**Hand-over after customer visit: small humanoid servo robot kit**

The customer is a specialist robotics maker selling through hobby shops and school suppliers. They want a walking, dancing humanoid that the buyer builds from a kit. Expect 3,000 kits a year. It is a middle-priced product: cost matters, but a wobbly robot would come back to the dealer.

What they need:

- Twenty driven axes, including a moving waist and head. No dummy joints.
- Standing height under 400 mm; mass under 1.6 kg with battery.
- The head turns 80° to either side, the body bows 35° forward, the arms reach straight up, and the knees fold 110° in a squat.
- Unloaded joint speed of at least 300° a second for dance routines.
- One-legged poses are part of every demonstration. Allow 0.45 N m at the knee and at the sideways hip joint, on either leg.
- Each hand carries 50 g at arm's length.
- It must notice obstacles ahead, tilting, light and sound, and obey the customer's 38 kHz infrared remote.

What is fixed:

- The customer's rechargeable pack: 7.4 V, 2,800 mAh, 90 x 34 x 28 mm, 160 g, with its own protection and temperature sensor.
- Charging from a 12 V adapter, without removing the pack.

Use is indoors, in dry rooms, on desks and smooth floors. Sessions are short, with many starts and stops.

The buyer is a teenager or teacher with small screwdrivers, over a weekend. No soldering and no glue at gears or joints. Schools take the robot apart and build it again, so main frame connections must survive that. Dealers want few kinds of spares, and a failed joint should be replaceable without scrapping the limb around it.

Processes, suppliers and the make-or-buy split are open.

**Design reasoning**

## What one leg asks of a joint

The governing case is standing on one leg: 0.45 N m at knee and hip roll. That equals 1.45 kg acting 32 mm from the joint, and the hip axes lie 35.5 mm from the middle, so the figure is credible. Stepping adds shocks, so I want more than twice that torque at stall.

An outstretched arm asks less. The 50 g load sits 133 mm from the shoulder roll axis: 0.05 x 9.81 x 0.133 = 0.065 N m. With the arm's estimated weight it comes to about 0.13 N m.

## Twenty joints, one skeleton

**1. The servo cases are the bones.** A separate frame with servos inside it would carry the same loads twice. Twenty servos at an estimated 45 g and the 160 g pack already take 1,060 g of the 1,600 g allowed. So brackets and joiners tie the servos' cases and outputs together directly, and there is no body shell.

**2. One servo everywhere.** Larger leg servos would run cooler, but need a second set of moulds, brackets and spares. One type means 60,000 identical units a year, and any joint can be repaired from one spare.

**3. Hip and ankle axes cross.** Stacking roll above pitch needs a 20.5 mm fork and 14.5 mm from servo axis to mounting face. That adds 35 mm at hip and ankle alike, and 347 mm would become 417 mm. Instead, the roll servo stands 29.5 mm behind the pitch axis, and a wide U-bracket reaches round both.

The thigh is 78.5 mm, the shin 76.7 mm, and the ankle axes stand 29.4 mm above the floor.

## Torque from a 16 mm motor

**4. Ratio.** The bought motor runs at 16,000 rpm, or 96,000° a second. At 300° a second the ratio may not exceed 320. I choose 38/8 x 41/10 x 35/8 x 25/8 = 266, which gives 360° a second.

The motor constant is 7.4 V / 1,675 rad/s = 4.4 mN m/A. At 1.6 A and 266:1 that is 1.88 N m before losses. A 63% efficient train leaves 1.18 N m at stall, 2.6 times the one-legged load. Steady torque is only 0.17 N m, so one-legged poses must be short.

**5. Four stages.** Three equal stages need 6.4:1 each. With eight-tooth pinions and module 0.6, the last wheel would be about 31 mm across, in a 24 mm case. With four stages it is under 16 mm.

**6. Plastic gears with strong teeth.** Glass-filled nylon runs against glass-filled PPS, with a brass motor pinion. The last wheel is 5.9 mm wide. At 0.45 N m its teeth carry 0.45 / 0.0075 = 60 N; with a form factor near 0.45, root stress is 60 / (5.9 x 0.6 x 0.45) = 38 MPa. Stall gives about 100 MPa, and moist glass-filled nylon breaks near 110 MPa, so the servo's torque limit must be set lower, from a fatigue sum still to be done.

**7. Two bushes on the output.** Brass bushes of 7 and 4.2 mm bore stand about 11.7 mm apart. Where hip yaw hangs on the horn alone, 0.45 N m puts 38 N on each: 1.8 MPa on the larger. The horn's thrust bears on that bush's end.

**8. Position sensing.** A flat potentiometer sits on the output stem and reads 166° either side of centre. Forks are mounted so that no joint turns more than 150° from there. The shoulder pitch therefore has its centre at 45°, and the shoulder roll at 90°.

## Brackets that survive rebuilding

**9. Support both sides where a fork fits.** Fifteen joints have a horn on one cheek and an acetal bush in the other. Neck, shoulder pitch and hip yaw are overhung, because their brackets leave on one side only.

**10. Steel threads in the frame.** Corner joiners hold two M2 nuts each: one for the servo's lug, one for the bracket. Threads formed straight in the plastic would wear out with rebuilding. Metal doesn't grip a screw the way plastic does, and thread locker would have to be renewed each time, so the M2 screws have a nylon patch that locks them dry. It wears out after about five rebuilds, so spare screws come in the box.

I accept thread-forming screws at cable guards and covers. Horns and idlers have them too, yet theirs come out at every rebuild, so before release both need metal threads, with patched screws. Room for these threads has to be worked out: M2 nuts on the 14 mm circle would leave 0.1 mm of the horn's rim, and an insert for the centre screw would weaken the output shaft, which is only 5.7 mm across at the root of its spline.

**11. One pattern for horns and forks.** Horns and fork bases share a 14 mm screw circle, and the forks have 8 mm centre holes. Forks measure 35.1 mm between cheeks at the joint axis, over a servo 34.8 mm from horn face to idler face.

## Power through moving limbs

**12. Six short chains.** Twenty servos at 0.45 A draw 9 A, too much for one chain of 3 A plugs. Six chains leave the controller, each behind a 2 A resettable fuse. The largest has four servos, or 1.8 A. A 10 A main fuse in the controller limits the total; a short in the battery lead itself is left to the pack's own protection. That lead bends at every bow, so the fuse must move to its battery end before release. Room in the box has to be worked out: there are 6.4 mm at the pack's end, which the cable tie takes up, and a wire-ended 10 A fuse is about 7 mm long without its joints.

**13. Leads outside the brackets.** Each servo has two parallel sockets. Flat four-wire leads run under guards along the idler cheeks, with loops at the joints. The battery lead has a loop for the bow.

**14. Sensors and battery.** The distance sensor looks forward from the chest, and the infrared receiver stands on the left shoulder. Gyro, microphone and light sensor are in the controller on the back. The pack sits behind the pelvis in a flame-retardant PC-ABS box. The plate that closes it also carries the hip servos, so it is PA6-GF30 for stiffness, but in a flame-retardant grade: the ordinary one would feed a fire on the box's widest side. Such a grade is somewhat weaker, so the plate's strength under the hip servos is to be tested.

## Making

- **Cases, horns, joiners, frame brackets:** injection-moulded PA6-GF30, for stiffness in thin sections; the plate on the battery box is in a flame-retardant grade. Deep walls are drafted; forks need slides for their cheeks.
- **Gears:** moulded PA6-GF30 and PPS-GF40.
- **Pinion and bushes:** brass, turned; the pinion is hobbed.
- **Feet, hands, controller housing:** moulded PC-ABS. Palm pads are TPU, the keypad silicone.
- **Idler bushes:** moulded acetal.
- **Cable guards, sensor housing, sensor window:** moulded PA6, ABS and acrylic.
- **Circuit boards:** FR4, with soldered components.
- **Labels and battery foam:** die-cut.
- **Bought:** motors, potentiometers, hardened gear pins, battery, distance sensor, receiver, connectors, cable tie, screws and nuts.

Even the single pieces reach 3,000 a year, and the corner joiners 171,000, which justifies moulds.

## Assembly and service

1. The factory fits stem bush, motor, pins, pinion, potentiometer and board to the middle case, then the gears.
2. Top and back case close it with four long screws; label and horn follow.
3. The buyer puts nuts into joiners and brackets, then builds the pelvis and torso.
4. Brackets are bolted together before they go over a servo, which would hide their inner screws.
5. Each fork goes on with the horn's notch at the case's ridge, then gets its horn screws and idler bush.
6. Arms and legs go on, leads are laid under the guards, and the zero positions are calibrated.

A failed servo comes out after its brackets, mounting screws and plugs are released.

## Check against the brief

- **Twenty driven axes:** met.
- **Height under 400 mm:** met, 347 mm to the top of the head.
- **Mass under 1.6 kg:** not shown. The 1.45 kg budget leaves only 0.15 kg and rests on estimates; all parts are to be weighed.
- **Head 80°, bow 35°, arms up:** met, with 90° each way, 40° and 195° forward.
- **Knee 110°:** met in a squat, at 130°. With hip or ankle straighter, the controller stops it at 100°.
- **300° a second unloaded:** met, 360° by calculation.
- **0.45 N m on one leg:** met for motor torque, with 1.18 N m at stall. Holding time and the strength of the brackets and the pelvis plate are to be tested; continuous holding is not possible, so the controller must time each pose.
- **50 g a hand:** within the 0.17 N m steady torque by estimate; to be tested.
- **Sensing and remote:** provided, with range to be tested, except that a gyro senses only the rate of tilting. To notice a lasting tilt, its board needs an accelerometer too.
- **Pack and charging:** met; the 34 mm pack has 34.7 mm at the box's tightest, and charges in place.
- **No soldering, no glue at gears or joints:** met; servos come assembled, and leads plug in.
- **Few spares, replaceable joints:** met for the joints, with one servo type that unscrews. The frame still has some twenty kinds of moulding; whether dealers accept that is to be asked.
- **Weekend build and repeated rebuilding:** to be tested, but rebuilding is not met as it stands (point 10). The horn and idler screws form their threads in plastic, and the M2 screws need replacing after about five rebuilds.
- **Middle price:** not costed; to be done before release.
- **Small screwdrivers:** missed at the soles, whose eight hex-socket screws must become cross-recessed ones.
- **Many starts and stops, smooth floors:** tooth life and the bare soles' grip are unproven; both are to be tested.

For the customer to accept or refuse: there are no brakes, so the robot sags when switched off. The gears are unsealed. Bush play lets an overhung hip tilt about ±0.3°, or ±1 mm at the sole, before gear lash is added. Forked joints tilt about as far, as their idler bushes have 0.25 mm of clearance. The robot may therefore wobble, and the clearances in both kinds of bush must be cut. Joint limits are in software, with no hard stops.

Changes due before release are not yet in the model: it still has the main fuse in the controller, horn and idler screws that form their threads in plastic, hex-socket sole screws, loose bushes and no accelerometer.

design.py (build123d, millimetres) builds the pieces and their assembly, and ends with product, the parts list, where each made piece names the folder of its shop programs. Its other words: bodies: what moves as one, the first standing still; joins: how the copies of a body hold; joints: a tree, each at 0 in the pose drawn; flexible: thin and springy; couples: gears, screws, belts and cables; cables: drawn only; order: each copy with the way it comes from, and how far; show: about six seconds of the product at work; yearly: how many are made in a year; spec: the ratings, loads, sizes and flows of such a product; drives: what moves each axis; tools: tool points with their payload; balances: it walks, flies, swims or balances. Part 1 of 3:

FILE: design.py
import math
from collections import defaultdict

from build123d import *


DRAFT, LEAD_IN = 1, 0.3  # degrees on moulded walls over 3 mm deep; the chamfer that guides a part home
ORIGIN, X, Y, Z = (0, 0, 0), Vector(1, 0, 0), Vector(0, 1, 0), Vector(0, 0, 1)
UP = (Align.CENTER, Align.CENTER, Align.MIN)
CUT = Mode.SUBTRACT

# ---- The kit's hole patterns
CENTRE_D, RING_R = 8, 7  # centre hole, and its ring of screws on PCD 14
CLEAR_D, PILOT_D, HEAD_D = 2.2, 1.7, 4.2  # 2 mm screws: clearance, thread-forming pilot, head pocket
NUT_AF, NUT_T, NUT_GRIP = 4, 1.6, 0.04  # ISO 4032 M2; a pocket that keeps its nut is this much tight on each flat
SMALL_CLEAR_D, SMALL_PILOT_D = 1.6, 1.2  # 1.4 mm screws
GRIP, FLOOR = 2, 1.6  # what lies under the head of a screw into a joiner, and of one into a horn or nut
BIG_CLEAR_D, BIG_PILOT_D = 2.8, 2.2  # 2.6 mm screws at the joint centres

# ---- Servo: z is the output axis, z = 0 the middle of the fork that straddles it
NEAR, FAR, SERVO_W, CORNER_R = -9.7, 35.3, 24, 2.5
CASE_TOP, CASE_BACK, CASE_WALL = 13.5, -15.5, 1.2
CASE_MID, CASE_X = (CASE_TOP + CASE_BACK) / 2, (NEAR + FAR) / 2
LUG_X, LUG_Y, LUG_T = (NEAR + 3, FAR - 3), 9, 1.2
LUGS = [(x, s * LUG_Y) for x in LUG_X for s in (1, -1)]
JOINER_H, JOINER_REACH = 6, 5.5  # reach: from the lug's hole to the face that a bracket bears on
JOINER_IN, JOINER_OUT, JOINER_NOSE, JOINER_PLAY = 2.2, 3, 2.05, 0.1  # from the lug's hole to a joiner's inner faces, its outer face and its clipped corner
POCKET_H = JOINER_H + 0.15
LUG_UNDER = LUG_Y + JOINER_H / 2  # from the case's middle to the inner face of a lug
TOP_SEAM, BACK_SEAM = CASE_MID + LUG_UNDER - POCKET_H, CASE_MID - LUG_UNDER + POCKET_H
SIDE_FACE, END_FACE = LUG_Y + JOINER_REACH, LUG_X[1] + JOINER_REACH
HORN_D, HORN_FACE, HORN_T, HORN_WEB = 18.2, 17.5, 3.7, 1
RIM_IN, RIM_OUT, RIM_H = 9.6, 11.4, 0.8  # the raised arc round the horn
HORN_HOLES = range(0, 360, 45)
IDLER_FACE, IDLER_D = -17.3, 9
SPIGOT_D, SPIGOT_H = 4.8, 0.8  # locates the idler bush
WELL_X, WELL_W, WELL_WALL, SOCKET_Y = 12.1, 5.2, 1, 5.5  # the two bus sockets
SERVO_SOCKETS = [Plane((WELL_X, s * SOCKET_Y, 0), x_dir=-X, z_dir=-Z).location for s in (1, -1)]  # they hang under the board
BUS_PINS, BUS_HOLE_D = [(-0.55, y) for y in (3, 1, -1, -3)], 0.8  # ground, supply, transmit and receive, at 2.0 mm pitch
BUS_SOCKET, BUS_PLUG, PLUG_H, PLUG_LIP = (4.5, 10, 5), (3, 8.4), 5.6, 0.4  # a 3 A series such as Hirose DF3; the plug's height is over the board
LABEL_X, LABEL_END, LABEL_W, LABEL_T, LABEL_R = 18.5, 8, 18, 0.2, 1  # end: from LABEL_X to its straight edge
LABEL_ARC_R, LABEL_ARC = RIM_OUT + 0.5, math.radians(40)  # its other edge follows the rim through twice this angle
LABEL_APEX = LABEL_ARC_R / math.cos(LABEL_ARC) - LABEL_X
LABEL_TIP = LABEL_APEX - LABEL_W / 2 * math.tan(LABEL_ARC)
LABEL_CORNERS = [(LABEL_TIP, -LABEL_W / 2, 0.6), (LABEL_END, -LABEL_W / 2, LABEL_R), (LABEL_END, LABEL_W / 2, LABEL_R), (LABEL_TIP, LABEL_W / 2, 0.6),
                 (LABEL_APEX, 0, LABEL_ARC_R)]  # x, y, radius
ROOM_R, BAY_X, BAY_L = 8.2, 11.8, 16  # the room inside the case
DECK_TOP, DECK_UNDER = -0.2, -1.2
CASE_SCREWS = [(x, s * 9.9) for x in (1.8, 21.8) for s in (1, -1)]
CASE_PEGS, PEG_D, PEG_H = [(-1.6, 10), (25.2, -10)], 1.6, 1.2
CASE_SCREW_SEAT = CASE_BACK + 2.4
MOTOR_X, MOTOR_D, MOTOR_L, MOTOR_NOSE_D, MOTOR_SHAFT_D = 25.5, 16, 13, 5, 1
KNURL_D, KNURL_TEETH, KNURL_DEPTH, KNURL_GROOVE_W = 1.09, 16, 0.11, 0.17  # rolled on the motor's shaft; its crests bite into the pinion's drilled bore
MOTOR_TABS = [(16.2, s * 1.5) for s in (1, -1)]
MOTOR_PEGS, MOTOR_HOLE_D = [(MOTOR_X, s * 5) for s in (1, -1)], 1.4  # they take the motor's torque by its mounting holes
POT_W, POT_L, POT_H, POT_ROTOR_D, POT_FLAT = 11, 12, 2.1, 5.6, 1.5  # Murata SV01, for a 4 mm shaft with a flat
POT_LEGS = [(5.5, y) for y in (-2.5, 0, 2.5)]
SERVO_BOARD_T, SERVO_BOARD_END = 1, 17.4
SERVO_BOARD_Z = BACK_SEAM - SERVO_BOARD_T
SHAFT_D, STEM_D, KEY_SHAFT_D, SHAFT_PLAY = 7, 4.2, 4, 0.06  # the output shaft's two journals, and its end in the potentiometer
SPLINE_D, SPLINE_ROOT_D, SPLINE_TEETH, SPLINE_GRIP = 6.9, 5.7, 12, 0.03  # the horn is pushed on, this much tight on each flank
PINS = [(0.8, 8, -1.15), (1, 12, -2), (2, 14, -1)]  # gear pins: diameter, length, foot
# Four spur stages, 38/8 x 41/10 x 35/8 x 25/8 = 266: module, pinion, wheel, underside and top of the wheel
STAGES = [(0.3, 8, 38, 0, 0.8), (0.3, 10, 41, 1.05, 2.2), (0.4, 8, 35, 2.45, 5.6), (0.6, 8, 25, 5.85, 11.75)]
# Glass-filled nylon runs on glass-filled PPS, on stub teeth with a full round root. With one pair carrying, the roots of the last stage
# bear 38 MPa at the 0.45 N m of standing on one leg and 100 MPa at stall; the other stages bear less
PRESSURE_ANGLE, ADDENDUM, DEDENDUM, SHIFT, BACKLASH = 25, 0.9, 1.1, 0.25, 0.1  # degrees, and modules
END_PLAY, PIN_PLAY = 0.1, 0.05
PINION_UNDER, PINION_TOP = STAGES[0][3] - 0.2, STAGES[0][4] + 1.4
# Bushes: bore, outside, the collar's diameter and length, and length over all. The horn's thrust bears on the output bush's end
OUTPUT_BUSH, STEM_BUSH, BUSH_CHAMFER, BUSH_GRIP = (SHAFT_D, 8.6, 9.6, 1.6, 3.05), (STEM_D, 6, 7.5, 0.6, 3.3), 0.3, 0.08
STEM_BUSH_GRIP = 0.04  # its boss is thin and has a knit line; the output gear's shoulder keeps the bush in
BUSH_UNDER, STEM_BUSH_TOP = CASE_TOP - CASE_WALL - OUTPUT_BUSH[3], STAGES[1][4]
CENTRES = [m * (pinion + wheel) / 2 for m, pinion, wheel, _, _ in STAGES]
SECOND_Y, THIRD_Y = -4.1, 3  # the second and third gear pins stand either side of the middle


def level(z):
    return Plane.XY.offset(z)


def frame(origin, x, z):
    return Plane(origin, x_dir=x, z_dir=z).location


def around(radius, angles):
    return [(radius * math.cos(math.radians(a)), radius * math.sin(math.radians(a))) for a in angles]


def corners(x, y):
    return [(sx * x, sy * y) for sx in (1, -1) for sy in (1, -1)]


def bore(points, d, z0, z1, taper=0, on=Plane.XY):
    """Cuts round holes in the part being built, from z0 to z1 above a plane."""
    post(points, d, z0, z1, taper, on, CUT)


def post(points, d, z0, z1, taper=0, on=Plane.XY, mode=Mode.ADD):
    """Adds round bosses to the part being built, d across at z0."""
    with BuildSketch(on.offset(z0)) as rounds:
        with Locations(*points):
            Circle(d / 2)
    extrude(rounds.sketch, z1 - z0, taper=taper, mode=mode)


def lead_in(points, d, z, into):
    """Chamfers the mouths of holes that go up (1) or down (-1) from that level."""
    bore(points, d + 2 * LEAD_IN, z, z + into * (LEAD_IN + 0.05), 45)


def rounded_block(length, width, radius, z0, z1, mode=Mode.ADD):
    """Adds a drafted block to the part being built, or cuts one from it; it has its sizes at z0."""
    with BuildSketch(level(z0)) as outline:
        RectangleRounded(length, width, radius)
    return extrude(outline.sketch, z1 - z0, taper=DRAFT, mode=mode)


def nut_pockets(points, floor, mouth, on=Plane.XY, tight=True):
    """Cuts hexagon pockets, each with a flat toward the pattern's edge. Tight ones keep a nut; the others also take a screw's head."""
    flat, into = NUT_AF / 2 + (-NUT_GRIP if tight else 0.06), math.copysign(1, floor - mouth)
    for lead, depth, taper in [(0, floor - mouth, 0)] + [(LEAD_IN, into * LEAD_IN, 45)] * tight:
        with BuildSketch(on.offset(mouth)) as pockets:
            for x, y in points:
                with Locations((x, y)):
                    RegularPolygon(flat + lead, 6, major_radius=False, rotation=nut_turn(x, y))
        extrude(pockets.sketch, depth, taper=taper, mode=CUT)


def nut_turn(x, y):
    return 30 if abs(y) < 1 else 0


def cells(sketch, least=3):
    """The pockets between ribs, without those too small or narrow to mould."""
    return [f for f in sketch.faces() if f.area > least and f.area / f.outer_wire().length > 0.36]


def gear_axes():
    """Motor, three gear pins and output, each at its centre distance from the next."""
    third = Vector(math.sqrt(CENTRES[3] ** 2 - THIRD_Y ** 2), THIRD_Y)
    second = Vector(third.X + math.sqrt(CENTRES[2] ** 2 - (THIRD_Y - SECOND_Y) ** 2), SECOND_Y)
    motor = Vector(MOTOR_X, 0)
    span = (motor - second).length
    swing = math.acos((CENTRES[1] ** 2 + span ** 2 - CENTRES[0] ** 2) / (2 * CENTRES[1] * span))
    first = second + (motor - second).normalized().rotate(Axis.Z, math.degrees(swing)) * CENTRES[1]
    return [(p.X, p.Y) for p in (motor, first, second, third, Vector())]


GEAR_AXES = gear_axes()


def tip_radius(module, teeth, shift):
    return module * (teeth / 2 + shift + ADDENDUM)


def involute(module, teeth, shift):
    """A spur gear with a tooth on +x."""
    alpha, pitch_r = math.radians(PRESSURE_ANGLE), module * teeth / 2
    base, root = pitch_r * math.cos(alpha), pitch_r + module * (shift - DEDENDUM)
    tip = tip_radius(module, teeth, shift)
    half = (math.pi / 2 + 2 * shift * math.tan(alpha) - BACKLASH / 2) / teeth + math.tan(alpha) - alpha

    def flank(r, tooth, side):
        roll = math.acos(min(base / r, 1))
        return around(r, [360 * tooth / teeth + side * math.degrees(half - math.tan(roll) + roll)])[0]

    start = max(base, root + 0.35 * module)
    radii = (start, (start + tip) / 2, tip)
    with BuildLine() as tooth:
        ThreePointArc(*[flank(r, 0, -1) for r in radii])
        Line(flank(tip, 0, -1), flank(tip, 0, 1))
        ThreePointArc(*[flank(r, 0, 1) for r in radii[::-1]])
        ThreePointArc(flank(start, 0, 1), *around(root, [180 / teeth]), flank(start, 1, -1))
    with BuildSketch() as gear:
        make_face([edge.rotate(Axis.Z, 360 * k / teeth) for k in range(teeth) for edge in tooth.edges()])
    return gear.sketch


def joiner_nose(reach, out, play=0):
    """A joiner's plan about a lug's hole, or with play the pocket's: the servo's walls stand at -x and -y."""
    side, clip = JOINER_IN + play, (JOINER_NOSE + play) * math.sqrt(2) - JOINER_IN - play
    return [(reach, -side), (reach, out), (-side, out), (-side, -clip), (-clip, -side)]


def case_outline(z, notched=False):
    """The servo's outline; notched, it leaves a pocket for a joiner at each corner."""
    with BuildSketch(level(z)) as outline:
        with Locations((CASE_X, 0)):
            RectangleRounded(FAR - NEAR, SERVO_W, CORNER_R)
        for x, y in LUGS if notched else []:
            sx, sy = math.copysign(1, x), math.copysign(1, y)
            pocket = [(x + sx * a, y + sy * b) for a, b in joiner_nose(JOINER_REACH, JOINER_REACH, JOINER_PLAY)]
            Polygon(*pocket[::round(sx * sy)], align=None, mode=CUT)
    return outline.sketch


def case_room(z, inset=0):
    with BuildSketch(level(z)) as room:
        with Locations((MOTOR_X / 2, 0)):
            SlotCenterToCenter(MOTOR_X, 2 * (ROOM_R - inset))
        with Locations((BAY_X, 0)):
            RectangleRounded(BAY_L - 2 * inset, SERVO_W - 2 * (CASE_WALL + inset), 1)
    return room.sketch


def spline_outline(z, grip=0):
    """Two teeth on +x are joined into a master tooth, so that the horn goes on in one place only."""
    pitch = 360 / SPLINE_TEETH
    tooth = [(SPLINE_ROOT_D, -pitch / 3), (SPLINE_D, -0.15 * pitch), (SPLINE_D, 0.15 * pitch), (SPLINE_ROOT_D, pitch / 3)]
    points = [around(d / 2, [pitch * (k + 0.5) + turn])[0] for k in range(SPLINE_TEETH) for d, turn in tooth]
    with BuildSketch(level(z)) as spline:
        Polygon(*points[1:-1], align=None)
        if grip:
            offset(amount=-grip, kind=Kind.INTERSECTION)
    return spline.sketch


def pot_key(z, grip=0):
    with BuildSketch(level(z)) as key:
        Circle(KEY_SHAFT_D / 2 + grip)
        with Locations((POT_FLAT + grip + 1, 0)):
            Rectangle(2, 4, mode=CUT)
    return key.sketch


def make_servo_top_case():
    lug, lid, seat = CASE_MID + LUG_UNDER, CASE_TOP - CASE_WALL, OUTPUT_BUSH[1] - BUSH_GRIP
    with BuildPart() as case:
        extrude(case_outline(lug), LUG_T)
        extrude(case_outline(lug + LUG_T, True), CASE_TOP - lug - LUG_T, taper=10)
        extrude(case_outline(lug, True), TOP_SEAM - lug, taper=DRAFT)
        extrude(case_room(TOP_SEAM), lid - TOP_SEAM, taper=DRAFT, mode=CUT)
        with BuildSketch(level(CASE_TOP)):
            Circle(RIM_OUT)
            Circle(RIM_IN, mode=CUT)
            split(bisect_by=Plane.YZ.offset(-3))
        extrude(amount=RIM_H)
        with Locations(((RIM_IN + RIM_OUT) / 2, 0, CASE_TOP + RIM_H)):  # the horn's notch stands at this ridge in the middle of the potentiometer's track
            Box(1.4, 0.9, 0.3, align=UP)
        for axis, stage, (d, length, foot) in zip(GEAR_AXES[1:4], STAGES[1:], PINS):  # a post over each gear takes the top of its pin
            end = stage[4] + END_PLAY
            post([axis], min(d + 3, 4.4), lid, end, DRAFT)
            bore([axis], d, end, foot + length + 0.05)
            bore([axis], d + 0.3, end, end + 0.2, 45)
        bore([(0, 0)], seat, lid, CASE_TOP)
        lead_in([(0, 0)], seat, lid, 1)
        bore(LUGS, CLEAR_D, lug, CASE_TOP)
        bore(CASE_SCREWS, 1.35, TOP_SEAM, TOP_SEAM + 5)
        bore(CASE_PEGS, PEG_D + 0.1, TOP_SEAM, TOP_SEAM + 3)
        lead_in(CASE_PEGS, PEG_D, TOP_SEAM, 1)
    return case.part


def make_servo_middle_case():
    seat, boss = STEM_BUSH[1] - STEM_BUSH_GRIP, STEM_BUSH_TOP - STEM_BUSH[3]
    with BuildPart() as case:
        extrude(case_outline(DECK_TOP), TOP_SEAM - DECK_TOP, taper=DRAFT)
        extrude(case_outline(DECK_TOP), BACK_SEAM - DECK_TOP, taper=DRAFT)
        extrude(case_room(TOP_SEAM), DECK_TOP - TOP_SEAM, taper=DRAFT, mode=CUT)
        extrude(case_room(BACK_SEAM), DECK_UNDER - BACK_SEAM, taper=DRAFT, mode=CUT)
        with BuildSketch(level(DECK_UNDER)):  # two ribs keep the potentiometer from turning
            with GridLocations(0, POT_W + 1.2, 1, 2):
                Rectangle(POT_L - POT_W / 2, 1, align=(Align.MIN, Align.CENTER))
        extrude(amount=-1.5)
        post(MOTOR_PEGS, MOTOR_HOLE_D - 0.15, DECK_UNDER, DECK_UNDER - 1)
        with BuildSketch(level(DECK_UNDER)):  # ribs that bear on the board
            with Locations((10, SERVO_W / 2 - 1.9), (10, 1.9 - SERVO_W / 2)):
                Rectangle(1.3, 2)
        extrude(amount=BACK_SEAM - DECK_UNDER, taper=DRAFT)
        for axis, stage, (d, _, foot) in zip(GEAR_AXES[1:4], STAGES, PINS):  # a post under each gear takes the foot of its pin
            over_motor = math.dist(axis, GEAR_AXES[0]) < MOTOR_D / 2  # that pin stands on the motor's face
            post([axis], 1.4 * d + 1.3, DECK_TOP, stage[3] - END_PLAY, DRAFT)
            if not over_motor:
                post([axis], d + 1.8, DECK_UNDER, foot - 0.9)
            bore([axis], d, DECK_UNDER if over_motor else foot - 0.05, stage[3])
        bore([(MOTOR_X, 0)], MOTOR_NOSE_D, DECK_UNDER, DECK_TOP)  # a push fit on the motor's nose keeps the first stage at its centre distance
        bore([(MOTOR_X, 0)], MOTOR_NOSE_D + 0.3, DECK_UNDER, DECK_UNDER + 0.2, 45)
        post([(0, 0)], STEM_BUSH[1] + 3, DECK_TOP, boss, DRAFT)
        bore([(0, 0)], seat, DECK_UNDER, boss)
        lead_in([(0, 0)], seat, boss, -1)
        for seam in (TOP_SEAM, BACK_SEAM):
            bore(LUGS, 3, seam, DECK_TOP, DRAFT)
            bore(CASE_SCREWS, 2, seam, DECK_TOP, 0.6)
        post(CASE_PEGS, PEG_D, TOP_SEAM, TOP_SEAM + PEG_H)
        post(CASE_PEGS, PEG_D, BACK_SEAM, BACK_SEAM - PEG_H)
    return case.part


def make_servo_back_case():
    lug, floor = CASE_MID - LUG_UNDER, CASE_BACK + CASE_WALL
    with BuildPart() as case:
        extrude(case_outline(lug), -LUG_T)
        extrude(case_outline(lug - LUG_T, True), CASE_BACK - lug + LUG_T, taper=10)
        extrude(case_outline(lug, True), BACK_SEAM - lug, taper=DRAFT)
        post([(0, 0)], IDLER_D, CASE_BACK, IDLER_FACE)
        chamfer(case.faces().sort_by(Axis.Z)[0].edges(), LEAD_IN)
        extrude(case_room(BACK_SEAM), floor - BACK_SEAM, taper=DRAFT, mode=CUT)
        with BuildSketch(level(floor)):  # the sockets' well carries the board
            with Locations((WELL_X, 0)):
                Rectangle(WELL_W + 2 * WELL_WALL + 0.4, SERVO_W - 1)
        extrude(amount=SERVO_BOARD_Z - floor, taper=DRAFT)
        post([(0, 0)], 5.4, floor, SERVO_BOARD_Z, DRAFT)
        for x, y in CASE_SCREWS:  # pads over the screws' recesses
            with Locations((x, math.copysign(ROOM_R, y), floor)):
                Box(3.6, 1.7, 2.2, align=UP)
        bore([(MOTOR_X, 0)], MOTOR_D + 0.15, floor, floor + 2.2)
        with BuildSketch(level(SERVO_BOARD_Z)):
            with Locations((WELL_X, 0)):
                Rectangle(WELL_W + 0.2, SERVO_W - 2 * CASE_WALL - 0.2)
        extrude(amount=lug - SERVO_BOARD_Z, taper=DRAFT, mode=CUT)
        with Locations((MOTOR_TABS[0][0], 0, SERVO_BOARD_Z)):  # room for the motor's solder joints
            Box(3, 6, 2.4, mode=CUT)
        with Locations((WELL_X, 0, CASE_BACK)):  # the leads leave sideways through this channel
            Box(WELL_W + 0.2, SERVO_W, lug - CASE_BACK, align=UP, mode=CUT)
        with BuildSketch(level(CASE_BACK)):  # a shallow ring marks the motor's seat
            with Locations((MOTOR_X, 0)):
                Circle(6.6)
                Circle(5.6, mode=CUT)
        extrude(amount=0.25, mode=CUT)
        bore([(0, 0)], SPIGOT_D + 0.1, IDLER_FACE, IDLER_FACE + SPIGOT_H + 0.1)
        lead_in([(0, 0)], SPIGOT_D + 0.1, IDLER_FACE, 1)
        bore([(0, 0)], BIG_PILOT_D, IDLER_FACE, IDLER_FACE + 7)
        bore(LUGS, CLEAR_D, lug, CASE_BACK)
        bore(CASE_SCREWS, 1.8, CASE_BACK, BACK_SEAM)
        with BuildSketch(level(CASE_SCREW_SEAT)):
            with Locations(*[(x, y + math.copysign(1, y)) for x, y in CASE_SCREWS]):
                SlotCenterToCenter(2, 3.3, rotation=90)
        extrude(amount=CASE_BACK - CASE_SCREW_SEAT, mode=CUT)
        bore(CASE_PEGS, PEG_D + 0.1, BACK_SEAM, BACK_SEAM - 3)
        lead_in(CASE_PEGS, PEG_D, BACK_SEAM, -1)
    return case.part


def make_compound_gear(k):
    """The wheel of one stage with the pinion of the next."""
    (module, _, wheel, under, top), (next_module, pinion, _, _, next_top) = STAGES[k], STAGES[k + 1]
    with BuildPart() as gear:
        extrude(level(under) * involute(module, wheel, -SHIFT), top - under)
        extrude(level(top) * involute(next_module, pinion, SHIFT), next_top - top)
        bore([(0, 0)], PINS[k][0] + PIN_PLAY, under, next_top)
        lead_in([(0, 0)], PINS[k][0], under, 1)
    return gear.part


def make_first_gear():
    return make_compound_gear(0)


def make_second_gear():
    return make_compound_gear(1)


def make_third_gear():
    return make_compound_gear(2)


def make_output_gear():
    module, _, wheel, under, top = STAGES[3]
    tip, recess, shoulder, key_end = HORN_FACE - HORN_WEB, BUSH_UNDER - END_PLAY, STEM_BUSH_TOP + END_PLAY, DECK_UNDER - POT_H
    with BuildPart() as gear:
        extrude(level(under) * involute(module, wheel, -SHIFT), top - under)
        with BuildSketch(level(under)):  # cored to an even wall
            Circle(4.7)
            Circle(3, mode=CUT)
        extrude(amount=2.4, mode=CUT)
        bore([(0, 0)], OUTPUT_BUSH[2] + 0.4, top, recess)  # the bush's collar reaches into the wheel
        post([(0, 0)], STEM_D + 0.8, under, shoulder, DRAFT * 0.6)
        post([(0, 0)], STEM_D - SHAFT_PLAY, shoulder, DECK_UNDER + 0.4)
        extrude(pot_key(DECK_UNDER + 0.4, 0.015), -POT_H - 0.4)  # a light press in the potentiometer's rotor
        extrude(pot_key(key_end, 0.015), -LEAD_IN, taper=20)
        bore([(0, 0)], 1.6, key_end - LEAD_IN, under - 0.3, DRAFT * 0.6)
        post([(0, 0)], SHAFT_D - SHAFT_PLAY, recess, HORN_FACE - HORN_T)
        extrude(spline_outline(HORN_FACE - HORN_T), HORN_T - HORN_WEB)
        bore([(0, 0)], BIG_PILOT_D, tip, tip - 8)
    return gear.part


def make_motor_pinion():
    with BuildPart() as pinion:
        extrude(level(PINION_UNDER) * involute(*STAGES[0][:2], SHIFT), PINION_TOP - PINION_UNDER)
        bore([(0, 0)], MOTOR_SHAFT_D, PINION_UNDER, PINION_TOP)
    return pinion.part


def collar_bush(bore_d, outside, collar_d, collar, length):
    with BuildPart() as bush:
        post([(0, 0)], collar_d, 0, collar)
        post([(0, 0)], outside, 0, length)
        chamfer(bush.edges().sort_by(Axis.Z)[-1], BUSH_CHAMFER)
        bore([(0, 0)], bore_d, 0, length)
    return bush.part


def make_output_bush():
    return collar_bush(*OUTPUT_BUSH)


def make_stem_bush():
    return collar_bush(*STEM_BUSH)


def make_horn():
    under = HORN_FACE - HORN_T
    with BuildPart() as horn:
        post([(0, 0)], HORN_D, under, HORN_FACE - LEAD_IN, DRAFT)
        extrude(horn.faces().sort_by(Axis.Z)[-1], LEAD_IN, taper=45)
        bore([(HORN_D / 2 + 0.2, 0)], 1.2, HORN_FACE, under, DRAFT)  # the index notch, in line with the master tooth
        bore([(0, 0)], SPLINE_D + 0.2, under, under + 0.5, 60)
        extrude(spline_outline(under, SPLINE_GRIP), HORN_T - HORN_WEB, mode=CUT)
        bore([(0, 0)], BIG_CLEAR_D, under, HORN_FACE)
        bore(around(RING_R, HORN_HOLES), PILOT_D, under, HORN_FACE)
    return horn.part


def make_servo_label():
    with BuildPart() as label:
        with BuildSketch() as outline:
            Polygon(*[(x, y) for x, y, _ in LABEL_CORNERS], align=None)
            for x, y, radius in LABEL_CORNERS:
                fillet(outline.vertices().sort_by_distance((x, y, 0))[0], radius)
        extrude(amount=LABEL_T)
    return label.part


def make_servo_board():
    with BuildPart() as board:
        extrude(case_room(0, 0.2), SERVO_BOARD_T)
        split(bisect_by=Plane.YZ.offset(SERVO_BOARD_END), keep=Keep.BOTTOM)
        bore(POT_LEGS + MOTOR_TABS, 0.9, 0, SERVO_BOARD_T)
        bore([pin for socket in SERVO_SOCKETS for pin in bus_pins(socket)], BUS_HOLE_D, 0, SERVO_BOARD_T)
    return board.part


def bus_pins(seat):
    """Where ground, supply, transmit and receive meet the board, for a socket placed so."""
    return [(round(p.X, 2), round(p.Y, 2)) for p in [(seat * Pos(pin)).position for pin in BUS_PINS]]


def plug_outline(z, play=0):
    """A rib on one side keys the plug."""
    with BuildSketch(level(z)) as outline:
        Rectangle(BUS_PLUG[0] + play, BUS_PLUG[1] + play)
        with Locations((BUS_PLUG[0] / 2, 0)):
            Rectangle(1.2, 3 + play)
    return outline.sketch


def make_bus_socket():
    with BuildPart() as socket:
        Box(*BUS_SOCKET, align=UP)
        extrude(plug_outline(1.2, 0.2), BUS_SOCKET[2], mode=CUT)
        post(BUS_PINS, 0.5, -2, BUS_SOCKET[2] - 0.6)
    return socket.part


def make_bus_plug():
    with BuildPart() as plug:
        extrude(plug_outline(1.2), PLUG_H - 1.2)
        with Locations((0, 0, PLUG_H - PLUG_LIP)):  # it is pushed and pulled by this lip, which stands out over the socket
            Box(BUS_SOCKET[0] + 2 * PLUG_LIP - 0.2, BUS_SOCKET[1] + 2 * PLUG_LIP, PLUG_LIP, align=UP)
        bore(BUS_PINS, 0.48, 0, BUS_SOCKET[2] - 0.3)
    return plug.part


def make_motor():
    with BuildPart() as motor:
        post([(MOTOR_X, 0)], MOTOR_D, DECK_UNDER - MOTOR_L, DECK_UNDER)
        chamfer(motor.edges().filter_by(GeomType.CIRCLE), 0.4)
        post([(MOTOR_X, 0)], MOTOR_NOSE_D, DECK_UNDER, DECK_TOP - 0.2)
        with Locations(*[(x + 0.9, y, BACK_SEAM + 1.5) for x, y in MOTOR_TABS]):  # its two terminals reach down into the board
            Box(2.6, 0.8, 0.5, align=UP)
        post(MOTOR_TABS, 0.7, BACK_SEAM + 1.6, SERVO_BOARD_Z - 0.5)
        bore([(MOTOR_X, 0)], MOTOR_SHAFT_D + 0.04, DECK_TOP, DECK_UNDER - 11)
        bore(MOTOR_PEGS, MOTOR_HOLE_D, DECK_UNDER, DECK_UNDER - 1.5)
    return motor.part


def make_motor_shaft():
    with BuildPart() as shaft:
        post([(0, 0)], MOTOR_SHAFT_D, DECK_UNDER - 10.95, PINION_UNDER)
        with BuildSketch(level(PINION_UNDER)):  # a straight knurl for the pinion
            Circle(KNURL_D / 2)
            with PolarLocations(KNURL_D / 2, KNURL_TEETH):
                Polygon((-KNURL_DEPTH, 0), (0, -KNURL_GROOVE_W / 2), (0, KNURL_GROOVE_W / 2), align=None, mode=CUT)
        extrude(amount=PINION_TOP - PINION_UNDER)
        post([(0, 0)], MOTOR_SHAFT_D - 0.1, PINION_TOP, PINION_TOP + 0.2)  # the plain tip leads the pinion on
    return shaft.part


def make_potentiometer():
    with BuildPart() as pot:
        with BuildSketch(level(DECK_UNDER)):
            Circle(POT_W / 2)
            Rectangle(POT_L - POT_W / 2, POT_W, align=(Align.MIN, Align.CENTER))
        extrude(amount=-POT_H)
        post(POT_LEGS, 0.7, DECK_UNDER - POT_H, SERVO_BOARD_Z - 0.5)
        bore([(0, 0)], POT_ROTOR_D + 0.06, DECK_UNDER, DECK_UNDER - POT_H)
    return pot.part


def make_potentiometer_rotor():
    with BuildPart() as rotor:
        post([(0, 0)], POT_ROTOR_D, DECK_UNDER - 0.1, DECK_UNDER - POT_H)
        extrude(pot_key(DECK_UNDER), -POT_H, mode=CUT)
    return rotor.part


def make_gear_pin(d, length):
    with BuildPart() as pin:
        post([(0, 0)], d, 0, length)
        chamfer(pin.edges().filter_by(GeomType.CIRCLE), d / 10)
    return pin.part


def make_screw(d, length, head_d, head_h, point):
    """A pan-head screw with a cross recess; point: the length of its tapered tip."""
    tip = d / 10 if point > d / 2 else d / 2 - point
    with BuildPart() as screw:
        with BuildSketch(Plane.XZ):
            with BuildLine():
                Polyline((0.3 * head_d, head_h), (0, head_h), (0, -length), (tip, -length), (d / 2, point - length), (d / 2, 0), (head_d / 2, 0), (head_d / 2, 0.45 * head_h))
                RadiusArc((head_d / 2, 0.45 * head_h), (0.3 * head_d, head_h), -0.7 * head_h)
            make_face()
        revolve(axis=Axis.Z)
        with Locations((0, 0, head_h)):
            for turn in (0, 90):
                Box(0.55 * head_d, 0.14 * head_d, head_h, rotation=(0, 0, turn), mode=CUT)
    return screw.part


def make_tapping_screw(d, length):
    return make_screw(d, length, 1.9 * d, 0.83 * d, 0.8 * d)


def make_machine_screw(length):
    return make_screw(2, length, 4, 1.6, 0.24)


def make_nut():
    with BuildPart() as nut:
        with BuildSketch():
            RegularPolygon(NUT_AF / 2, 6, major_radius=False)
            Circle(1, mode=CUT)
        extrude(amount=NUT_T)
    return nut.part


def make_countersunk_screw(length):
    with BuildPart() as screw:
        with BuildSketch(Plane.XZ):
            Polygon((0, 0), (0, -length), (0.8, -length), (1, 0.2 - length), (1, -SUNK_H), (SUNK_D / 2, 0), align=None)
        revolve(axis=Axis.Z)
        with BuildSketch():
            RegularPolygon(0.65, 6, major_radius=False)
        extrude(amount=-0.8, mode=CUT)
    return screw.part


# ---- Joiners and plates
RING = around(RING_R, (0, 90, 180, 270))
LUG_SQUARE = corners(LUG_Y, LUG_Y)
SUNK_D, SUNK_H = 4.48, 1.24  # ISO 10642 M2
PLATE_W, ADAPTER_T, KNEE_PLATE_T, KNEE_PLATE_W, RIB = 24, 4.2, 4.2, 31, 1
NECK_SINK = 2.6  # the neck's horn lies this deep in its plate
PIVOT_T, PIVOT_X, PIVOT_POST_D = 3.7, (-10.5, 15), 6
PROP_X, PROP_W, PROP_T = 4.5, 6.4, SIDE_FACE - SERVO_W / 2 - 0.05  # the bar under a pivot plate's second pair of screws
PROP_SCREWS, PROP_SEAT, PROP_FLOOR = [(PROP_X, s * LUG_Y) for s in (1, -1)], 1.8, 0.6
FIN_T, FIN_H, FIN_PITCH = 1, END_FACE - FAR - 0.2, 4.8  # fins stand in the gap between a servo's end and the piece on it
ROLL_BEHIND = 29.5  # from a block's pitch axis to the middle of its roll servo
HIP_X, PAIR_BAR = FAR + 0.2, FAR - LUG_X[1] + 0.2
# Where the nuts lie in the joiners and the way that each comes from
LUG_NUT_TURN, BRACKET_NUT_X = 15, JOINER_REACH - 0.8 - NUT_T
LUG_NUT = Pos(0, 0, -NUT_T / 2) * Rot(0, 0, LUG_NUT_TURN)
CORNER_NUTS = [(LUG_NUT, -Y), (frame((BRACKET_NUT_X, 0, 0), Y, X), -Y)]
STRAIGHT_ENDS = [frame((s * (LUG_X[1] - HIP_X), 0, 0), s * X, s * Z) for s in (1, -1)]
PAIR_ROLL_Y = ROLL_BEHIND + BACK_SEAM - JOINER_H / 2  # these legs bear on the roll servo's middle case
PAIR_LEGS = [leg for s in (1, -1) for leg in (Pos(0, LUG_Y, s * LUG_Y), frame((0, PAIR_ROLL_Y, s * LUG_Y), X, -s * Y))]
TORSO_W, TORSO_H, TORSO_T, TORSO_SKIN, TORSO_BOTTOM = 97, 46, 2.5, 0.4, 1  # skin: what stands round the screws' pockets; bottom: above the waist axis
TORSO_FACE = SIDE_FACE + GRIP
SHOULDER_X, SHOULDER_Z = 36.7, 36.8  # the origin of a shoulder pitch servo, on its output axis
SHOULDER_SCREWS = [(SHOULDER_X + CASE_MID + row * LUG_Y, SHOULDER_Z - x) for row in (1, -1) for x in LUG_X]
NECK_SCREWS = [(s * LUG_Y, 42.5) for s in (1, -1)]
TORSO_HOLES = [(s * SHOULDER_SCREWS[2][0], z) for s in (1, -1) for z in (SHOULDER_SCREWS[2][1] - RING_R, SHOULDER_SCREWS[3][1] + RING_R)]
TORSO_MIDDLE = TORSO_BOTTOM + TORSO_H / 2
FOOT_L, FOOT_W, FOOT_CLIP, FOOT_T, FOOT_RIM, TOE = 90, 50, 10, 2.4, 2.2, 39.5
YAW_BEHIND = 12  # from the pitch axis to the hip's yaw axis
FOOT_BOLTS = [(s * LUG_Y, y) for s in (1, -1) for y in (-9, YAW_BEHIND + 9)]


def nut_slot(from_tip=False):
    """The slot for a lug screw's nut, open to -y or to the tip at -x. Two flats keep the nut from turning, and its faces are lightly gripped."""
    flats = around((NUT_AF / 2 + 0.03) / math.cos(math.pi / 6), [LUG_NUT_TURN + 60 * k for k in range(3)])
    points = [(flats[0][0], -JOINER_OUT), *flats, (-JOINER_OUT, flats[2][1]), (-JOINER_OUT, -JOINER_OUT)]
    with BuildPart() as slot:
        with BuildSketch():
            Polygon(*([p[::-1] for p in points[::-1]] if from_tip else points), align=None)
        extrude(amount=(NUT_T - NUT_GRIP) / 2, both=True)
        post([(0, 0)], CLEAR_D, -JOINER_H, JOINER_H)
    return slot.part


def make_corner_joiner():
    """Holds two steel nuts: one for the screw through the servo's lug, one for the screw through the bracket."""
    with BuildPart() as joiner:
        with BuildSketch():
            Polygon(*joiner_nose(JOINER_REACH, JOINER_OUT), align=None)
        extrude(amount=JOINER_H / 2, both=True)
        add(nut_slot(), mode=CUT)
        with BuildSketch(Plane.YZ.offset(BRACKET_NUT_X + NUT_T)):
            RegularPolygon(NUT_AF / 2 - NUT_GRIP, 6, major_radius=False)
            Rectangle(JOINER_OUT, NUT_AF - 2 * NUT_GRIP, align=(Align.MAX, Align.CENTER))
        extrude(amount=-NUT_T - 0.05, mode=CUT)
        with BuildSketch(Plane.YZ.offset(BRACKET_NUT_X)):  # room for the screw's tip
            Circle(CLEAR_D / 2)
            Rectangle(JOINER_OUT, CLEAR_D, align=(Align.MAX, Align.CENTER))
        extrude(amount=-1.1, mode=CUT)
        bore([(0, 0)], CLEAR_D, BRACKET_NUT_X, JOINER_REACH, on=Plane.YZ)
    return joiner.part


def make_straight_joiner():
    """Ties two servos that lie end to end."""
    with BuildPart() as joiner:
        for end in STRAIGHT_ENDS:
            with BuildSketch(Plane(end)):
                Polygon(*joiner_nose(HIP_X - LUG_X[1], JOINER_OUT), align=None)
            extrude(amount=JOINER_H / 2, both=True)
        add([end * nut_slot() for end in STRAIGHT_ENDS], mode=CUT)
    return joiner.part


def joiner_leg(root):
    """A joiner's end that grows from a face at x = root."""
    with BuildPart() as leg:
        with BuildSketch(Plane.YZ.offset(root)):
            with Locations(((JOINER_OUT - JOINER_IN) / 2, 0)):
                Rectangle(JOINER_IN + JOINER_OUT, JOINER_H)
        extrude(amount=-root - JOINER_IN, taper=DRAFT * 0.6)
        split(bisect_by=Plane(ORIGIN, z_dir=X + Y).offset(-JOINER_NOSE))
        add(nut_slot(True), mode=CUT)
    return leg.part


def make_pair_joiner():
    """Spans the ends of two servos. Each leg holds a nut: two for the pitch servo's lug screws, two for bolts right through the roll servo."""
    near, far = LUG_Y - JOINER_IN, PAIR_ROLL_Y + JOINER_H / 2
    with BuildPart() as joiner:
        with BuildSketch(Plane.YZ.offset(PAIR_BAR)):
            with Locations(((near + far) / 2, 0)):
                Rectangle(far - near, 2 * LUG_UNDER)
                Rectangle(far - near - 6, 2 * LUG_Y - JOINER_H - 1, mode=CUT)
        extrude(amount=JOINER_REACH - PAIR_BAR)
        add([leg * joiner_leg(PAIR_BAR) for leg in PAIR_LEGS])
    return joiner.part


def make_pocket_spacer():
    """Fills the pocket under a lug, so that a bolt through the servo can't bend the lug"""
    with BuildPart() as spacer:
        post([(0, 0)], 2 * JOINER_NOSE + 0.1, -POCKET_H / 2, POCKET_H / 2)
        chamfer(spacer.edges().filter_by(GeomType.CIRCLE), 0.2)
        bore([(0, 0)], CLEAR_D, -POCKET_H, POCKET_H)
    return spacer.part


def make_pivot_prop():
    with BuildPart() as prop:
        with BuildSketch():
            with Locations((PROP_X, 0)):
                RectangleRounded(PROP_W, PLATE_W, 1.2)
            Circle(PIVOT_POST_D / 2 + 0.15, mode=CUT)
        extrude(amount=-PROP_T)
        nut_pockets(PROP_SCREWS, -PROP_FLOOR, -PROP_T)
        bore(PROP_SCREWS, CLEAR_D, 0, -PROP_T)
    return prop.part


def make_idler_bush():
    """Stands on the boss opposite a horn; the fork's cheek turns on it, under its flange."""
    top = FORK_OUT + IDLER_FACE
    with BuildPart() as bush:
        post([(0, 0)], CENTRE_D - 0.25, top - BUSH_FLANGE_T, 0)
        post([(0, 0)], BUSH_FLANGE_D, top - BUSH_FLANGE_T, top)
        chamfer(bush.faces().sort_by(Axis.Z)[0].edges(), LEAD_IN)
        post([(0, 0)], SPIGOT_D, 0, -SPIGOT_H)
        bore([(0, 0)], BIG_CLEAR_D, -SPIGOT_H, top)
        bore([(0, 0)], 5.2, BUSH_SEAT, top)
    return bush.part


def make_square_adapter():
    with BuildPart() as adapter:
        rounded_block(PLATE_W, PLATE_W, 1.5, 0, ADAPTER_T)
        with BuildSketch():
            with Locations(*corners(4.6, 9.1)):
                Rectangle(2.4, 3.4)
            with Locations(*corners(9.1, 4.6)):
                Rectangle(3.4, 2.4)
        extrude(amount=ADAPTER_T - FLOOR, mode=CUT)
        with BuildSketch():
            with PolarLocations(PLATE_W / 2 - 0.3, 4):
                with GridLocations(0, FIN_PITCH, 1, 2):
                    Rectangle(1.8, FIN_T, align=(Align.MAX, Align.CENTER))
        extrude(amount=-FIN_H)
        nut_pockets(RING, ADAPTER_T - FLOOR, 0)
        bore([(0, 0)], CENTRE_D, 0, ADAPTER_T)
        bore(RING + LUG_SQUARE, CLEAR_D, 0, ADAPTER_T)
        bore(LUG_SQUARE, HEAD_D, GRIP, ADAPTER_T)
    return adapter.part


def make_neck_plate():
    with BuildPart() as plate:
        rounded_block(PLATE_W, PLATE_W, 1.5, 0, ADAPTER_T)
        with BuildSketch():  # ribs shut the joiners' nuts in, as a servo's corners do
            with PolarLocations(LUG_Y * math.sqrt(2) - JOINER_NOSE - JOINER_PLAY, 4, 45):
                Rectangle(1.4, 2, align=(Align.MAX, Align.CENTER))
        extrude(amount=-(JOINER_H + NUT_T) / 2, taper=DRAFT * 0.6)
        bore([(0, 0)], HORN_D + 0.6, ADAPTER_T - NECK_SINK, ADAPTER_T)
        bore([(0, 0)], CENTRE_D, 0, ADAPTER_T)
        bore(RING + LUG_SQUARE, CLEAR_D, 0, ADAPTER_T)
        bore(LUG_SQUARE, HEAD_D, GRIP, ADAPTER_T)
    return plate.part


def make_left_knee_plate():
    """Lies under the knee servo and carries the shin's fork; x as on the servo."""
    centre = (KNEE_BEHIND, -CASE_MID)
    ring = [(centre[0] + x, centre[1] + y) for x, y in RING]
    with BuildPart() as plate:
        with BuildSketch():
            with Locations((CASE_X, 0)):
                RectangleRounded(FAR - NEAR, PLATE_W, 1.5)
            with Locations(centre):
                RectangleRounded(BASE_W, KNEE_PLATE_W, 1.5)
        extrude(amount=KNEE_PLATE_T, taper=DRAFT)
        with BuildSketch(mode=Mode.PRIVATE) as web:
            with Locations((CASE_X, 0)):
                Rectangle(FAR - NEAR - 2.6, PLATE_W - 2.6)
            with Locations(centre):
                Rectangle(BASE_W - 2.6, KNEE_PLATE_W - 2.6)
                Circle(CENTRE_D / 2 + RIB, mode=CUT)
                Rectangle(2 * FAR, RIB, mode=CUT)
                Rectangle(RIB, 2 * FAR, mode=CUT)
                with GridLocations(BASE_W - 1.6, 0, 2, 1):
                    Rectangle(RIB, 2 * FAR, mode=CUT)
            with Locations(*ring):
                Circle(3.4, mode=CUT)
            with Locations(*LUGS):
                Rectangle(6.2, 6.2, mode=CUT)
        extrude(cells(web.sketch), KNEE_PLATE_T - FLOOR, Z, mode=CUT)
        nut_pockets(RING, KNEE_PLATE_T - FLOOR, 0, Plane((*centre, 0)))
        bore([centre], CENTRE_D, 0, KNEE_PLATE_T)
        bore(ring + LUGS, CLEAR_D, 0, KNEE_PLATE_T)
        bore(LUGS, HEAD_D, GRIP, KNEE_PLATE_T)
    return plate.part


def make_right_knee_plate():
    with BuildPart() as plate:
        add(mirror(make_left_knee_plate(), Plane.XZ, mode=Mode.PRIVATE))
    return plate.part


def make_pivot_plate():
    """Gives the front of a servo pair its roll pivot."""
    spare = [(PIVOT_X[1] - 3, s * y) for s in (1, -1) for y in (LUG_Y, LUG_Y / 3)]
    with BuildPart() as plate:
        with BuildSketch():
            with Locations((sum(PIVOT_X) / 2, 0)):
                RectangleRounded(PIVOT_X[1] - PIVOT_X[0], PLATE_W, 1.2)
        extrude(amount=PIVOT_T, taper=DRAFT)
        with BuildSketch():
            with Locations((-6.7, 0), (6.7, 0)):
                Rectangle(4.6, 11)
        extrude(amount=PIVOT_T - GRIP, mode=CUT)
        post([(0, 0)], PIVOT_POST_D, 0, -PROP_T)
        bore([(0, 0)], BIG_PILOT_D, -PROP_T, PIVOT_T)
        bore([(0, 0)], SPIGOT_D + 0.1, PIVOT_T - SPIGOT_H - 0.1, PIVOT_T)
        lead_in([(0, 0)], SPIGOT_D + 0.1, PIVOT_T, -1)
        bore(LUGS[:2] + PROP_SCREWS + spare, CLEAR_D, 0, PIVOT_T)
        bore(LUGS[:2], HEAD_D, GRIP, PIVOT_T)
        bore(PROP_SCREWS, HEAD_D, PROP_SEAT, PIVOT_T)
        with BuildSketch(level(PIVOT_T)):
            with Locations((-1.1, LUG_Y), (-1.1, -LUG_Y)):
                SlotOverall(4.6, 1.8)
        extrude(amount=GRIP - PIVOT_T, mode=CUT)
    return plate.part


def make_torso_plate():
    """y is the height above the waist axis; z = 0 bears on the joiners. Slots let one plate serve front and back."""
    mounts = [(s * x, y) for s in (1, -1) for x, y in SHOULDER_SCREWS]
    slots = [(s * LUG_Y, LUG_X[1]) for s in (1, -1)]
    spare = [(s * x, TORSO_MIDDLE + t * y) for s in (1, -1) for t in (1, -1) for x, y in ((42, 9), (44, 1.6))]
    rings = [(cx + x, cy + y) for cx, cy in TORSO_HOLES + [(0, TORSO_MIDDLE)] for x, y in RING if abs(cy + y - TORSO_MIDDLE) < 19]
    top, pocket, seat = GRIP + TORSO_SKIN, 7.6, JOINER_H + 0.2
    with BuildPart() as plate:
        with BuildSketch(level(GRIP)) as outline:
            with Locations((0, TORSO_MIDDLE)):
                RectangleRounded(TORSO_W, TORSO_H, 1)
            with Locations((19, TORSO_BOTTOM), (-19, TORSO_BOTTOM)):  # the waist bracket's cheeks pass here
                Rectangle(6.4, 14, mode=CUT)
        extrude(amount=-TORSO_T)
        extrude(outline.sketch, TORSO_SKIN)
        with BuildSketch(level(top)):  # shallow pockets round the screws' holes
            with Locations(*[(x + math.copysign(1.5, x), y) for x, y in mounts + spare if abs(x) > TORSO_W / 3]):
                Rectangle(10.2, pocket - 0.4)
            with Locations(*[(x, y) for x, y in mounts if abs(x) < TORSO_W / 3]):
                Rectangle(11, pocket)
            with Locations(*slots, *NECK_SCREWS):
                Rectangle(pocket, pocket - 1)
        extrude(amount=-TORSO_SKIN, mode=CUT)
        with BuildSketch():  # seats that locate the joiners
            with Locations(*mounts):
                Rectangle(seat, seat + 1)
            with Locations(*slots):
                Rectangle(seat - 2 * CASE_MID, seat)
            with Locations(*NECK_SCREWS):
                Rectangle(seat, seat)
        extrude(amount=-1, mode=CUT)
        with BuildSketch(level(GRIP)):
            with Locations(*slots):
                SlotCenterToCenter(-2 * CASE_MID, CLEAR_D)
        extrude(amount=-TORSO_T, mode=CUT)
        bore(TORSO_HOLES + [(0, TORSO_MIDDLE)], CENTRE_D, -1, top)
        bore(mounts + NECK_SCREWS + spare + rings, CLEAR_D, -1, top)
    return plate.part


def foot_outline(z, inset=0):
    with BuildSketch(level(z)) as outline:
        with Locations((0, FOOT_L / 2 - TOE)):
            Rectangle(FOOT_W - 2 * inset, FOOT_L - 2 * inset)
        chamfer(outline.vertices(), FOOT_CLIP - 0.6 * inset)
        fillet(outline.vertices(), 3 - inset)
    return outline.sketch


def make_foot():
    """The sole is z = 0; the ankle's pitch axis lies over the origin, the toe toward -y."""
    spare = [(s * x, y) for s in (1, -1) for x, y in ((6.5, -18), (7, 2.5), (7, 9.5), (6.5, 27))] + [(0, -RING_R), (0, YAW_BEHIND + RING_R)]
    with BuildPart() as foot:
        extrude(foot_outline(FOOT_T), -FOOT_T)
        extrude(foot_outline(FOOT_T), FOOT_RIM)
        extrude(foot_outline(FOOT_T, 1.6), FOOT_RIM, mode=CUT)
        chamfer(foot.faces().sort_by(Axis.Z)[0].edges(), 0.4)
        bore([(0, 0), (0, YAW_BEHIND)], CENTRE_D, 0, FOOT_T)
        bore(spare + FOOT_BOLTS, CLEAR_D, 0, FOOT_T)
        bore(FOOT_BOLTS, SUNK_D + 0.4, 0, SUNK_H + 0.2, 45)
    return foot.part


# ---- Forks: z is the joint's axis, and the base lies toward -x
FORK_IN, FORK_OUT, CHEEK_R, FORK_DRAFT = HORN_FACE + 0.05, 20.5, 10, 0.55
BASE_W, BASE_T, POCKET = 23, 4.5, 1.2
SHORT_FORK, LONG_FORK, OFFSET_FORK, KNEE_BEHIND = 22, 58, 20.5, 10
SCOOP_R = 12  # the hollow front edge of an offset fork, which clears the servo's plugs
FORK_CLIP, BASE_RIB_Z, BASE_RIB_W, BASE_RIB_H = 2.5, 5.5, 1.6, 0.7  # the long fork's clipped corners, and two ribs on either edge of its base
WAIST_FEET = corners(HIP_X - LUG_X[1], LUG_Y)
WAIST_FOOT_H = CASE_MID - LUG_UNDER - LUG_T - CASE_BACK
CHEEK_SEAT = FORK_IN + 1.4  # where a horn screw bears
BUSH_FLANGE_D, BUSH_FLANGE_T, BUSH_SEAT = 9.8, 1, 0.8
GUARD_SPAN, SHORT_GUARD, LONG_GUARDS = 13, -11.5, (-13, -30, -46)
ROLL_H, ROLL_BASE_W, ROLL_CHEEK_W = 27, 24, 14
ROLL_FRONT = -ROLL_BEHIND - SIDE_FACE - PIVOT_T - FORK_IN - IDLER_FACE  # the inner face of the narrow cheek
ROLL_YAW, ROLL_RAMP = YAW_BEHIND - ROLL_BEHIND, [(-ROLL_H, 4), (-19.5, FORK_IN - 0.6)]  # the base rises to the round cheek
YAW_SCREWS = around(RING_R, (45, 135, 225, 315))


def base_plane(height, offset=0, z=0):
    """A fork's base seen from outside its U: x runs along the joint's axis, z into the U."""
    return Plane((-height, offset, z), x_dir=Z, z_dir=X)


def scoop_centre():
    """An offset fork's front edge is an arc from the round at its axis to its base's edge."""
    edge, apart = Vector(BASE_T - OFFSET_FORK, KNEE_BEHIND + BASE_W / 2), CHEEK_R + SCOOP_R
    swing = math.acos((apart ** 2 + edge.length ** 2 - SCOOP_R ** 2) / (2 * apart * edge.length))
    return edge.normalized().rotate(Axis.Z, -math.degrees(swing)) * apart


def cheek_outline(height, offset=0, width=BASE_W, inset=0, base=BASE_T, scooped=False):
    """Round at the axis and tangent to it from the base's edges."""
    radius, root = CHEEK_R - inset, base - height
    edges = [Vector(root, offset + s * (width / 2 - inset)) for s in (1, -1)]
    touch = [e.normalized().rotate(Axis.Z, -s * math.degrees(math.acos(radius / e.length))) * radius for e, s in zip(edges, (1, -1))]
    with BuildSketch() as outline:
        with BuildLine():
            if scooped:
                touch[0] = scoop_centre().normalized() * radius
                RadiusArc(touch[0], edges[0], SCOOP_R)
            else:
                Line(touch[0], edges[0])
            Polyline(edges[0], (inset - height, edges[0].Y), (inset - height, edges[1].Y), edges[1], touch[1])
            ThreePointArc(touch[1], (radius, 0), touch[0])
        make_face()
    return outline.sketch


def fork_gap(start, low=-FORK_IN, high=FORK_IN):
    """The room between the cheeks from x = start outward, which widens by the draft."""
    lean = math.tan(math.radians(FORK_DRAFT))
    with BuildPart() as gap:
        with BuildSketch(Plane.XZ):
            Polygon(*[(x, z + s * lean * x) for x, z, s in ((start, low, -1), (80, low, -1), (80, high, 1), (start, high, 1))], align=None)
        extrude(amount=80, both=True)
    return gap.part


def lattice(start, end, width, count, rows=1):
    """Ribs that cross from edge to edge of a cheek."""
    pitch = (end - start) / count
    slant = math.degrees(math.atan2(width / rows, pitch))
    with BuildSketch() as ribs:
        with Locations(*[(start + pitch * (k + 0.5), 0) for k in range(-rows, count + rows)] if rows == 1 else
                       [(start + pitch * k, 0) for k in range(-rows, count + rows + 1)]):
            for s in (1, -1):
                Rectangle(3 * width, RIB * 0.9, rotation=s * slant)
    return ribs.sketch

def cheek_holes(side):
    """A cheek takes a horn by its ring of holes, or an idler bush in its recess."""
    ring, face = around(RING_R, HORN_HOLES), side * FORK_OUT
    bore([(0, 0)], CENTRE_D, face, face - side * 4)
    bore([(0, 0)], BUSH_FLANGE_D + 0.3, face, face - side * (BUSH_FLANGE_T + 0.3))
    bore(ring, CLEAR_D, face, face - side * 4)
    with BuildSketch(level(face)) as seats:
        for turn in (0, 90):
            SlotCenterToCenter(2 * RING_R, HEAD_D - 0.2, rotation=turn)
    extrude(seats.sketch, side * CHEEK_SEAT - face, mode=CUT)


def base_details(on, keeps_nuts=False):
    """Centre hole, nut pockets and the cells between the ribs on the inside of a fork's base."""
    with BuildSketch(mode=Mode.PRIVATE) as web:
        Rectangle(2 * FORK_IN - 3, BASE_W - 4.4)
        Circle(CENTRE_D / 2 + RIB, mode=CUT)
        Rectangle(2 * FORK_IN, RIB, mode=CUT)
        with GridLocations(11, 0, 3, 1):
            Rectangle(RIB, BASE_W, mode=CUT)
        with Locations(*RING):
            Circle(3.3, mode=CUT)
    extrude([on.offset(FLOOR) * cell for cell in cells(web.sketch)], BASE_T - FLOOR, on.z_dir, mode=CUT)
    nut_pockets(RING, FLOOR, BASE_T, on, keeps_nuts)
    bore([(0, 0)], CENTRE_D, 0, BASE_T, on=on)
    bore(RING, CLEAR_D, 0, BASE_T, on=on)


def fork_body(height, offset=0):
    with BuildPart() as body:
        with Locations((-height, offset, 0)):
            Box(BASE_T, BASE_W, 2 * FORK_IN - 1.2, align=(Align.MIN, Align.CENTER, Align.CENTER))
        cheek = extrude(level(FORK_IN - 0.6) * cheek_outline(height, offset, scooped=offset > 0), FORK_OUT - FORK_IN + 0.6, Z, taper=2)
        mirror(cheek, Plane.XY)
        add(fork_gap(BASE_T - height), mode=CUT)
    return body.part


def make_short_fork():
    guard = [(SHORT_GUARD, s * GUARD_SPAN / 2) for s in (1, -1)]
    with BuildPart() as fork:
        add(fork_body(SHORT_FORK))
        base_details(base_plane(SHORT_FORK))
        with BuildSketch(mode=Mode.PRIVATE) as web:
            add(cheek_outline(SHORT_FORK, inset=1.3))
            Circle(CHEEK_R, mode=CUT)
            with Locations((BASE_T - SHORT_FORK - 0.5, 0)):
                Rectangle(RIB, BASE_W, mode=CUT)
            with Locations((-SHORT_FORK / 2, 0)):
                Rectangle(SHORT_FORK, 10, mode=CUT)
            with Locations(*guard):
                Circle(1.9, mode=CUT)
        for s in (1, -1):
            extrude([level(s * FORK_OUT) * cell for cell in cells(web.sketch)], POCKET, -Z * s, mode=CUT)
            with BuildSketch(level(s * FORK_OUT)):
                with Locations((BASE_T - SHORT_FORK + 3, 0)):
                    RectangleRounded(5, 8, 0.6)
            extrude(amount=-s * 3.3, taper=DRAFT, mode=CUT)
            cheek_holes(s)
            bore(guard, SMALL_PILOT_D, s * FORK_OUT, s * (FORK_IN - 0.4))
    return fork.part


def offset_fork():
    """A short fork whose axis lies to one side of its base."""
    with BuildPart() as fork:
        add(fork_body(OFFSET_FORK, KNEE_BEHIND))
        with BuildSketch(mode=Mode.PRIVATE) as web:
            add(cheek_outline(OFFSET_FORK, KNEE_BEHIND, inset=1.3))
            Circle(CHEEK_R, mode=CUT)
            with Locations(scoop_centre()):
                Circle(SCOOP_R + 1.3, mode=CUT)
            with Locations((BASE_T - OFFSET_FORK - 0.5, KNEE_BEHIND)):
                Rectangle(RIB, 2 * BASE_W, mode=CUT)
                with GridLocations(0, 5.5, 1, 3):
                    Rectangle(2 * OFFSET_FORK, RIB, rotation=-28, mode=CUT)
        for s in (1, -1):
            extrude([level(s * FORK_OUT) * cell for cell in cells(web.sketch)], POCKET, -Z * s, mode=CUT)
            cheek_holes(s)
    return fork.part


def make_knee_fork():
    with BuildPart() as fork:
        add(offset_fork())
        base_details(base_plane(OFFSET_FORK, KNEE_BEHIND), keeps_nuts=True)
    return fork.part


def make_waist_bracket():
    """Rests on the backs of the two hip servos and reaches their four inner lugs with its feet."""
    on = base_plane(OFFSET_FORK, KNEE_BEHIND)
    with BuildPart() as bracket:
        add(offset_fork())
        with BuildSketch(on.offset(BASE_T)):
            with GridLocations(22.4, 10.4, 2, 2):
                Rectangle(9.6, 9.2)
            Rectangle(10.4, 11.6)
        extrude(amount=FLOOR - BASE_T, mode=CUT)
        post(WAIST_FEET, 2 * JOINER_NOSE + 0.1, 0, -WAIST_FOOT_H, on=on)
        bore(WAIST_FEET, CLEAR_D, -WAIST_FOOT_H, BASE_T, on=on)
        with BuildSketch(on.offset(BASE_T)):  # the heads' seats run out to the edge
            with Locations(*[(x, y + math.copysign(1.5, y)) for x, y in WAIST_FEET]):
                SlotCenterToCenter(3, HEAD_D, rotation=90)
        extrude(amount=GRIP - BASE_T, mode=CUT)
    return bracket.part
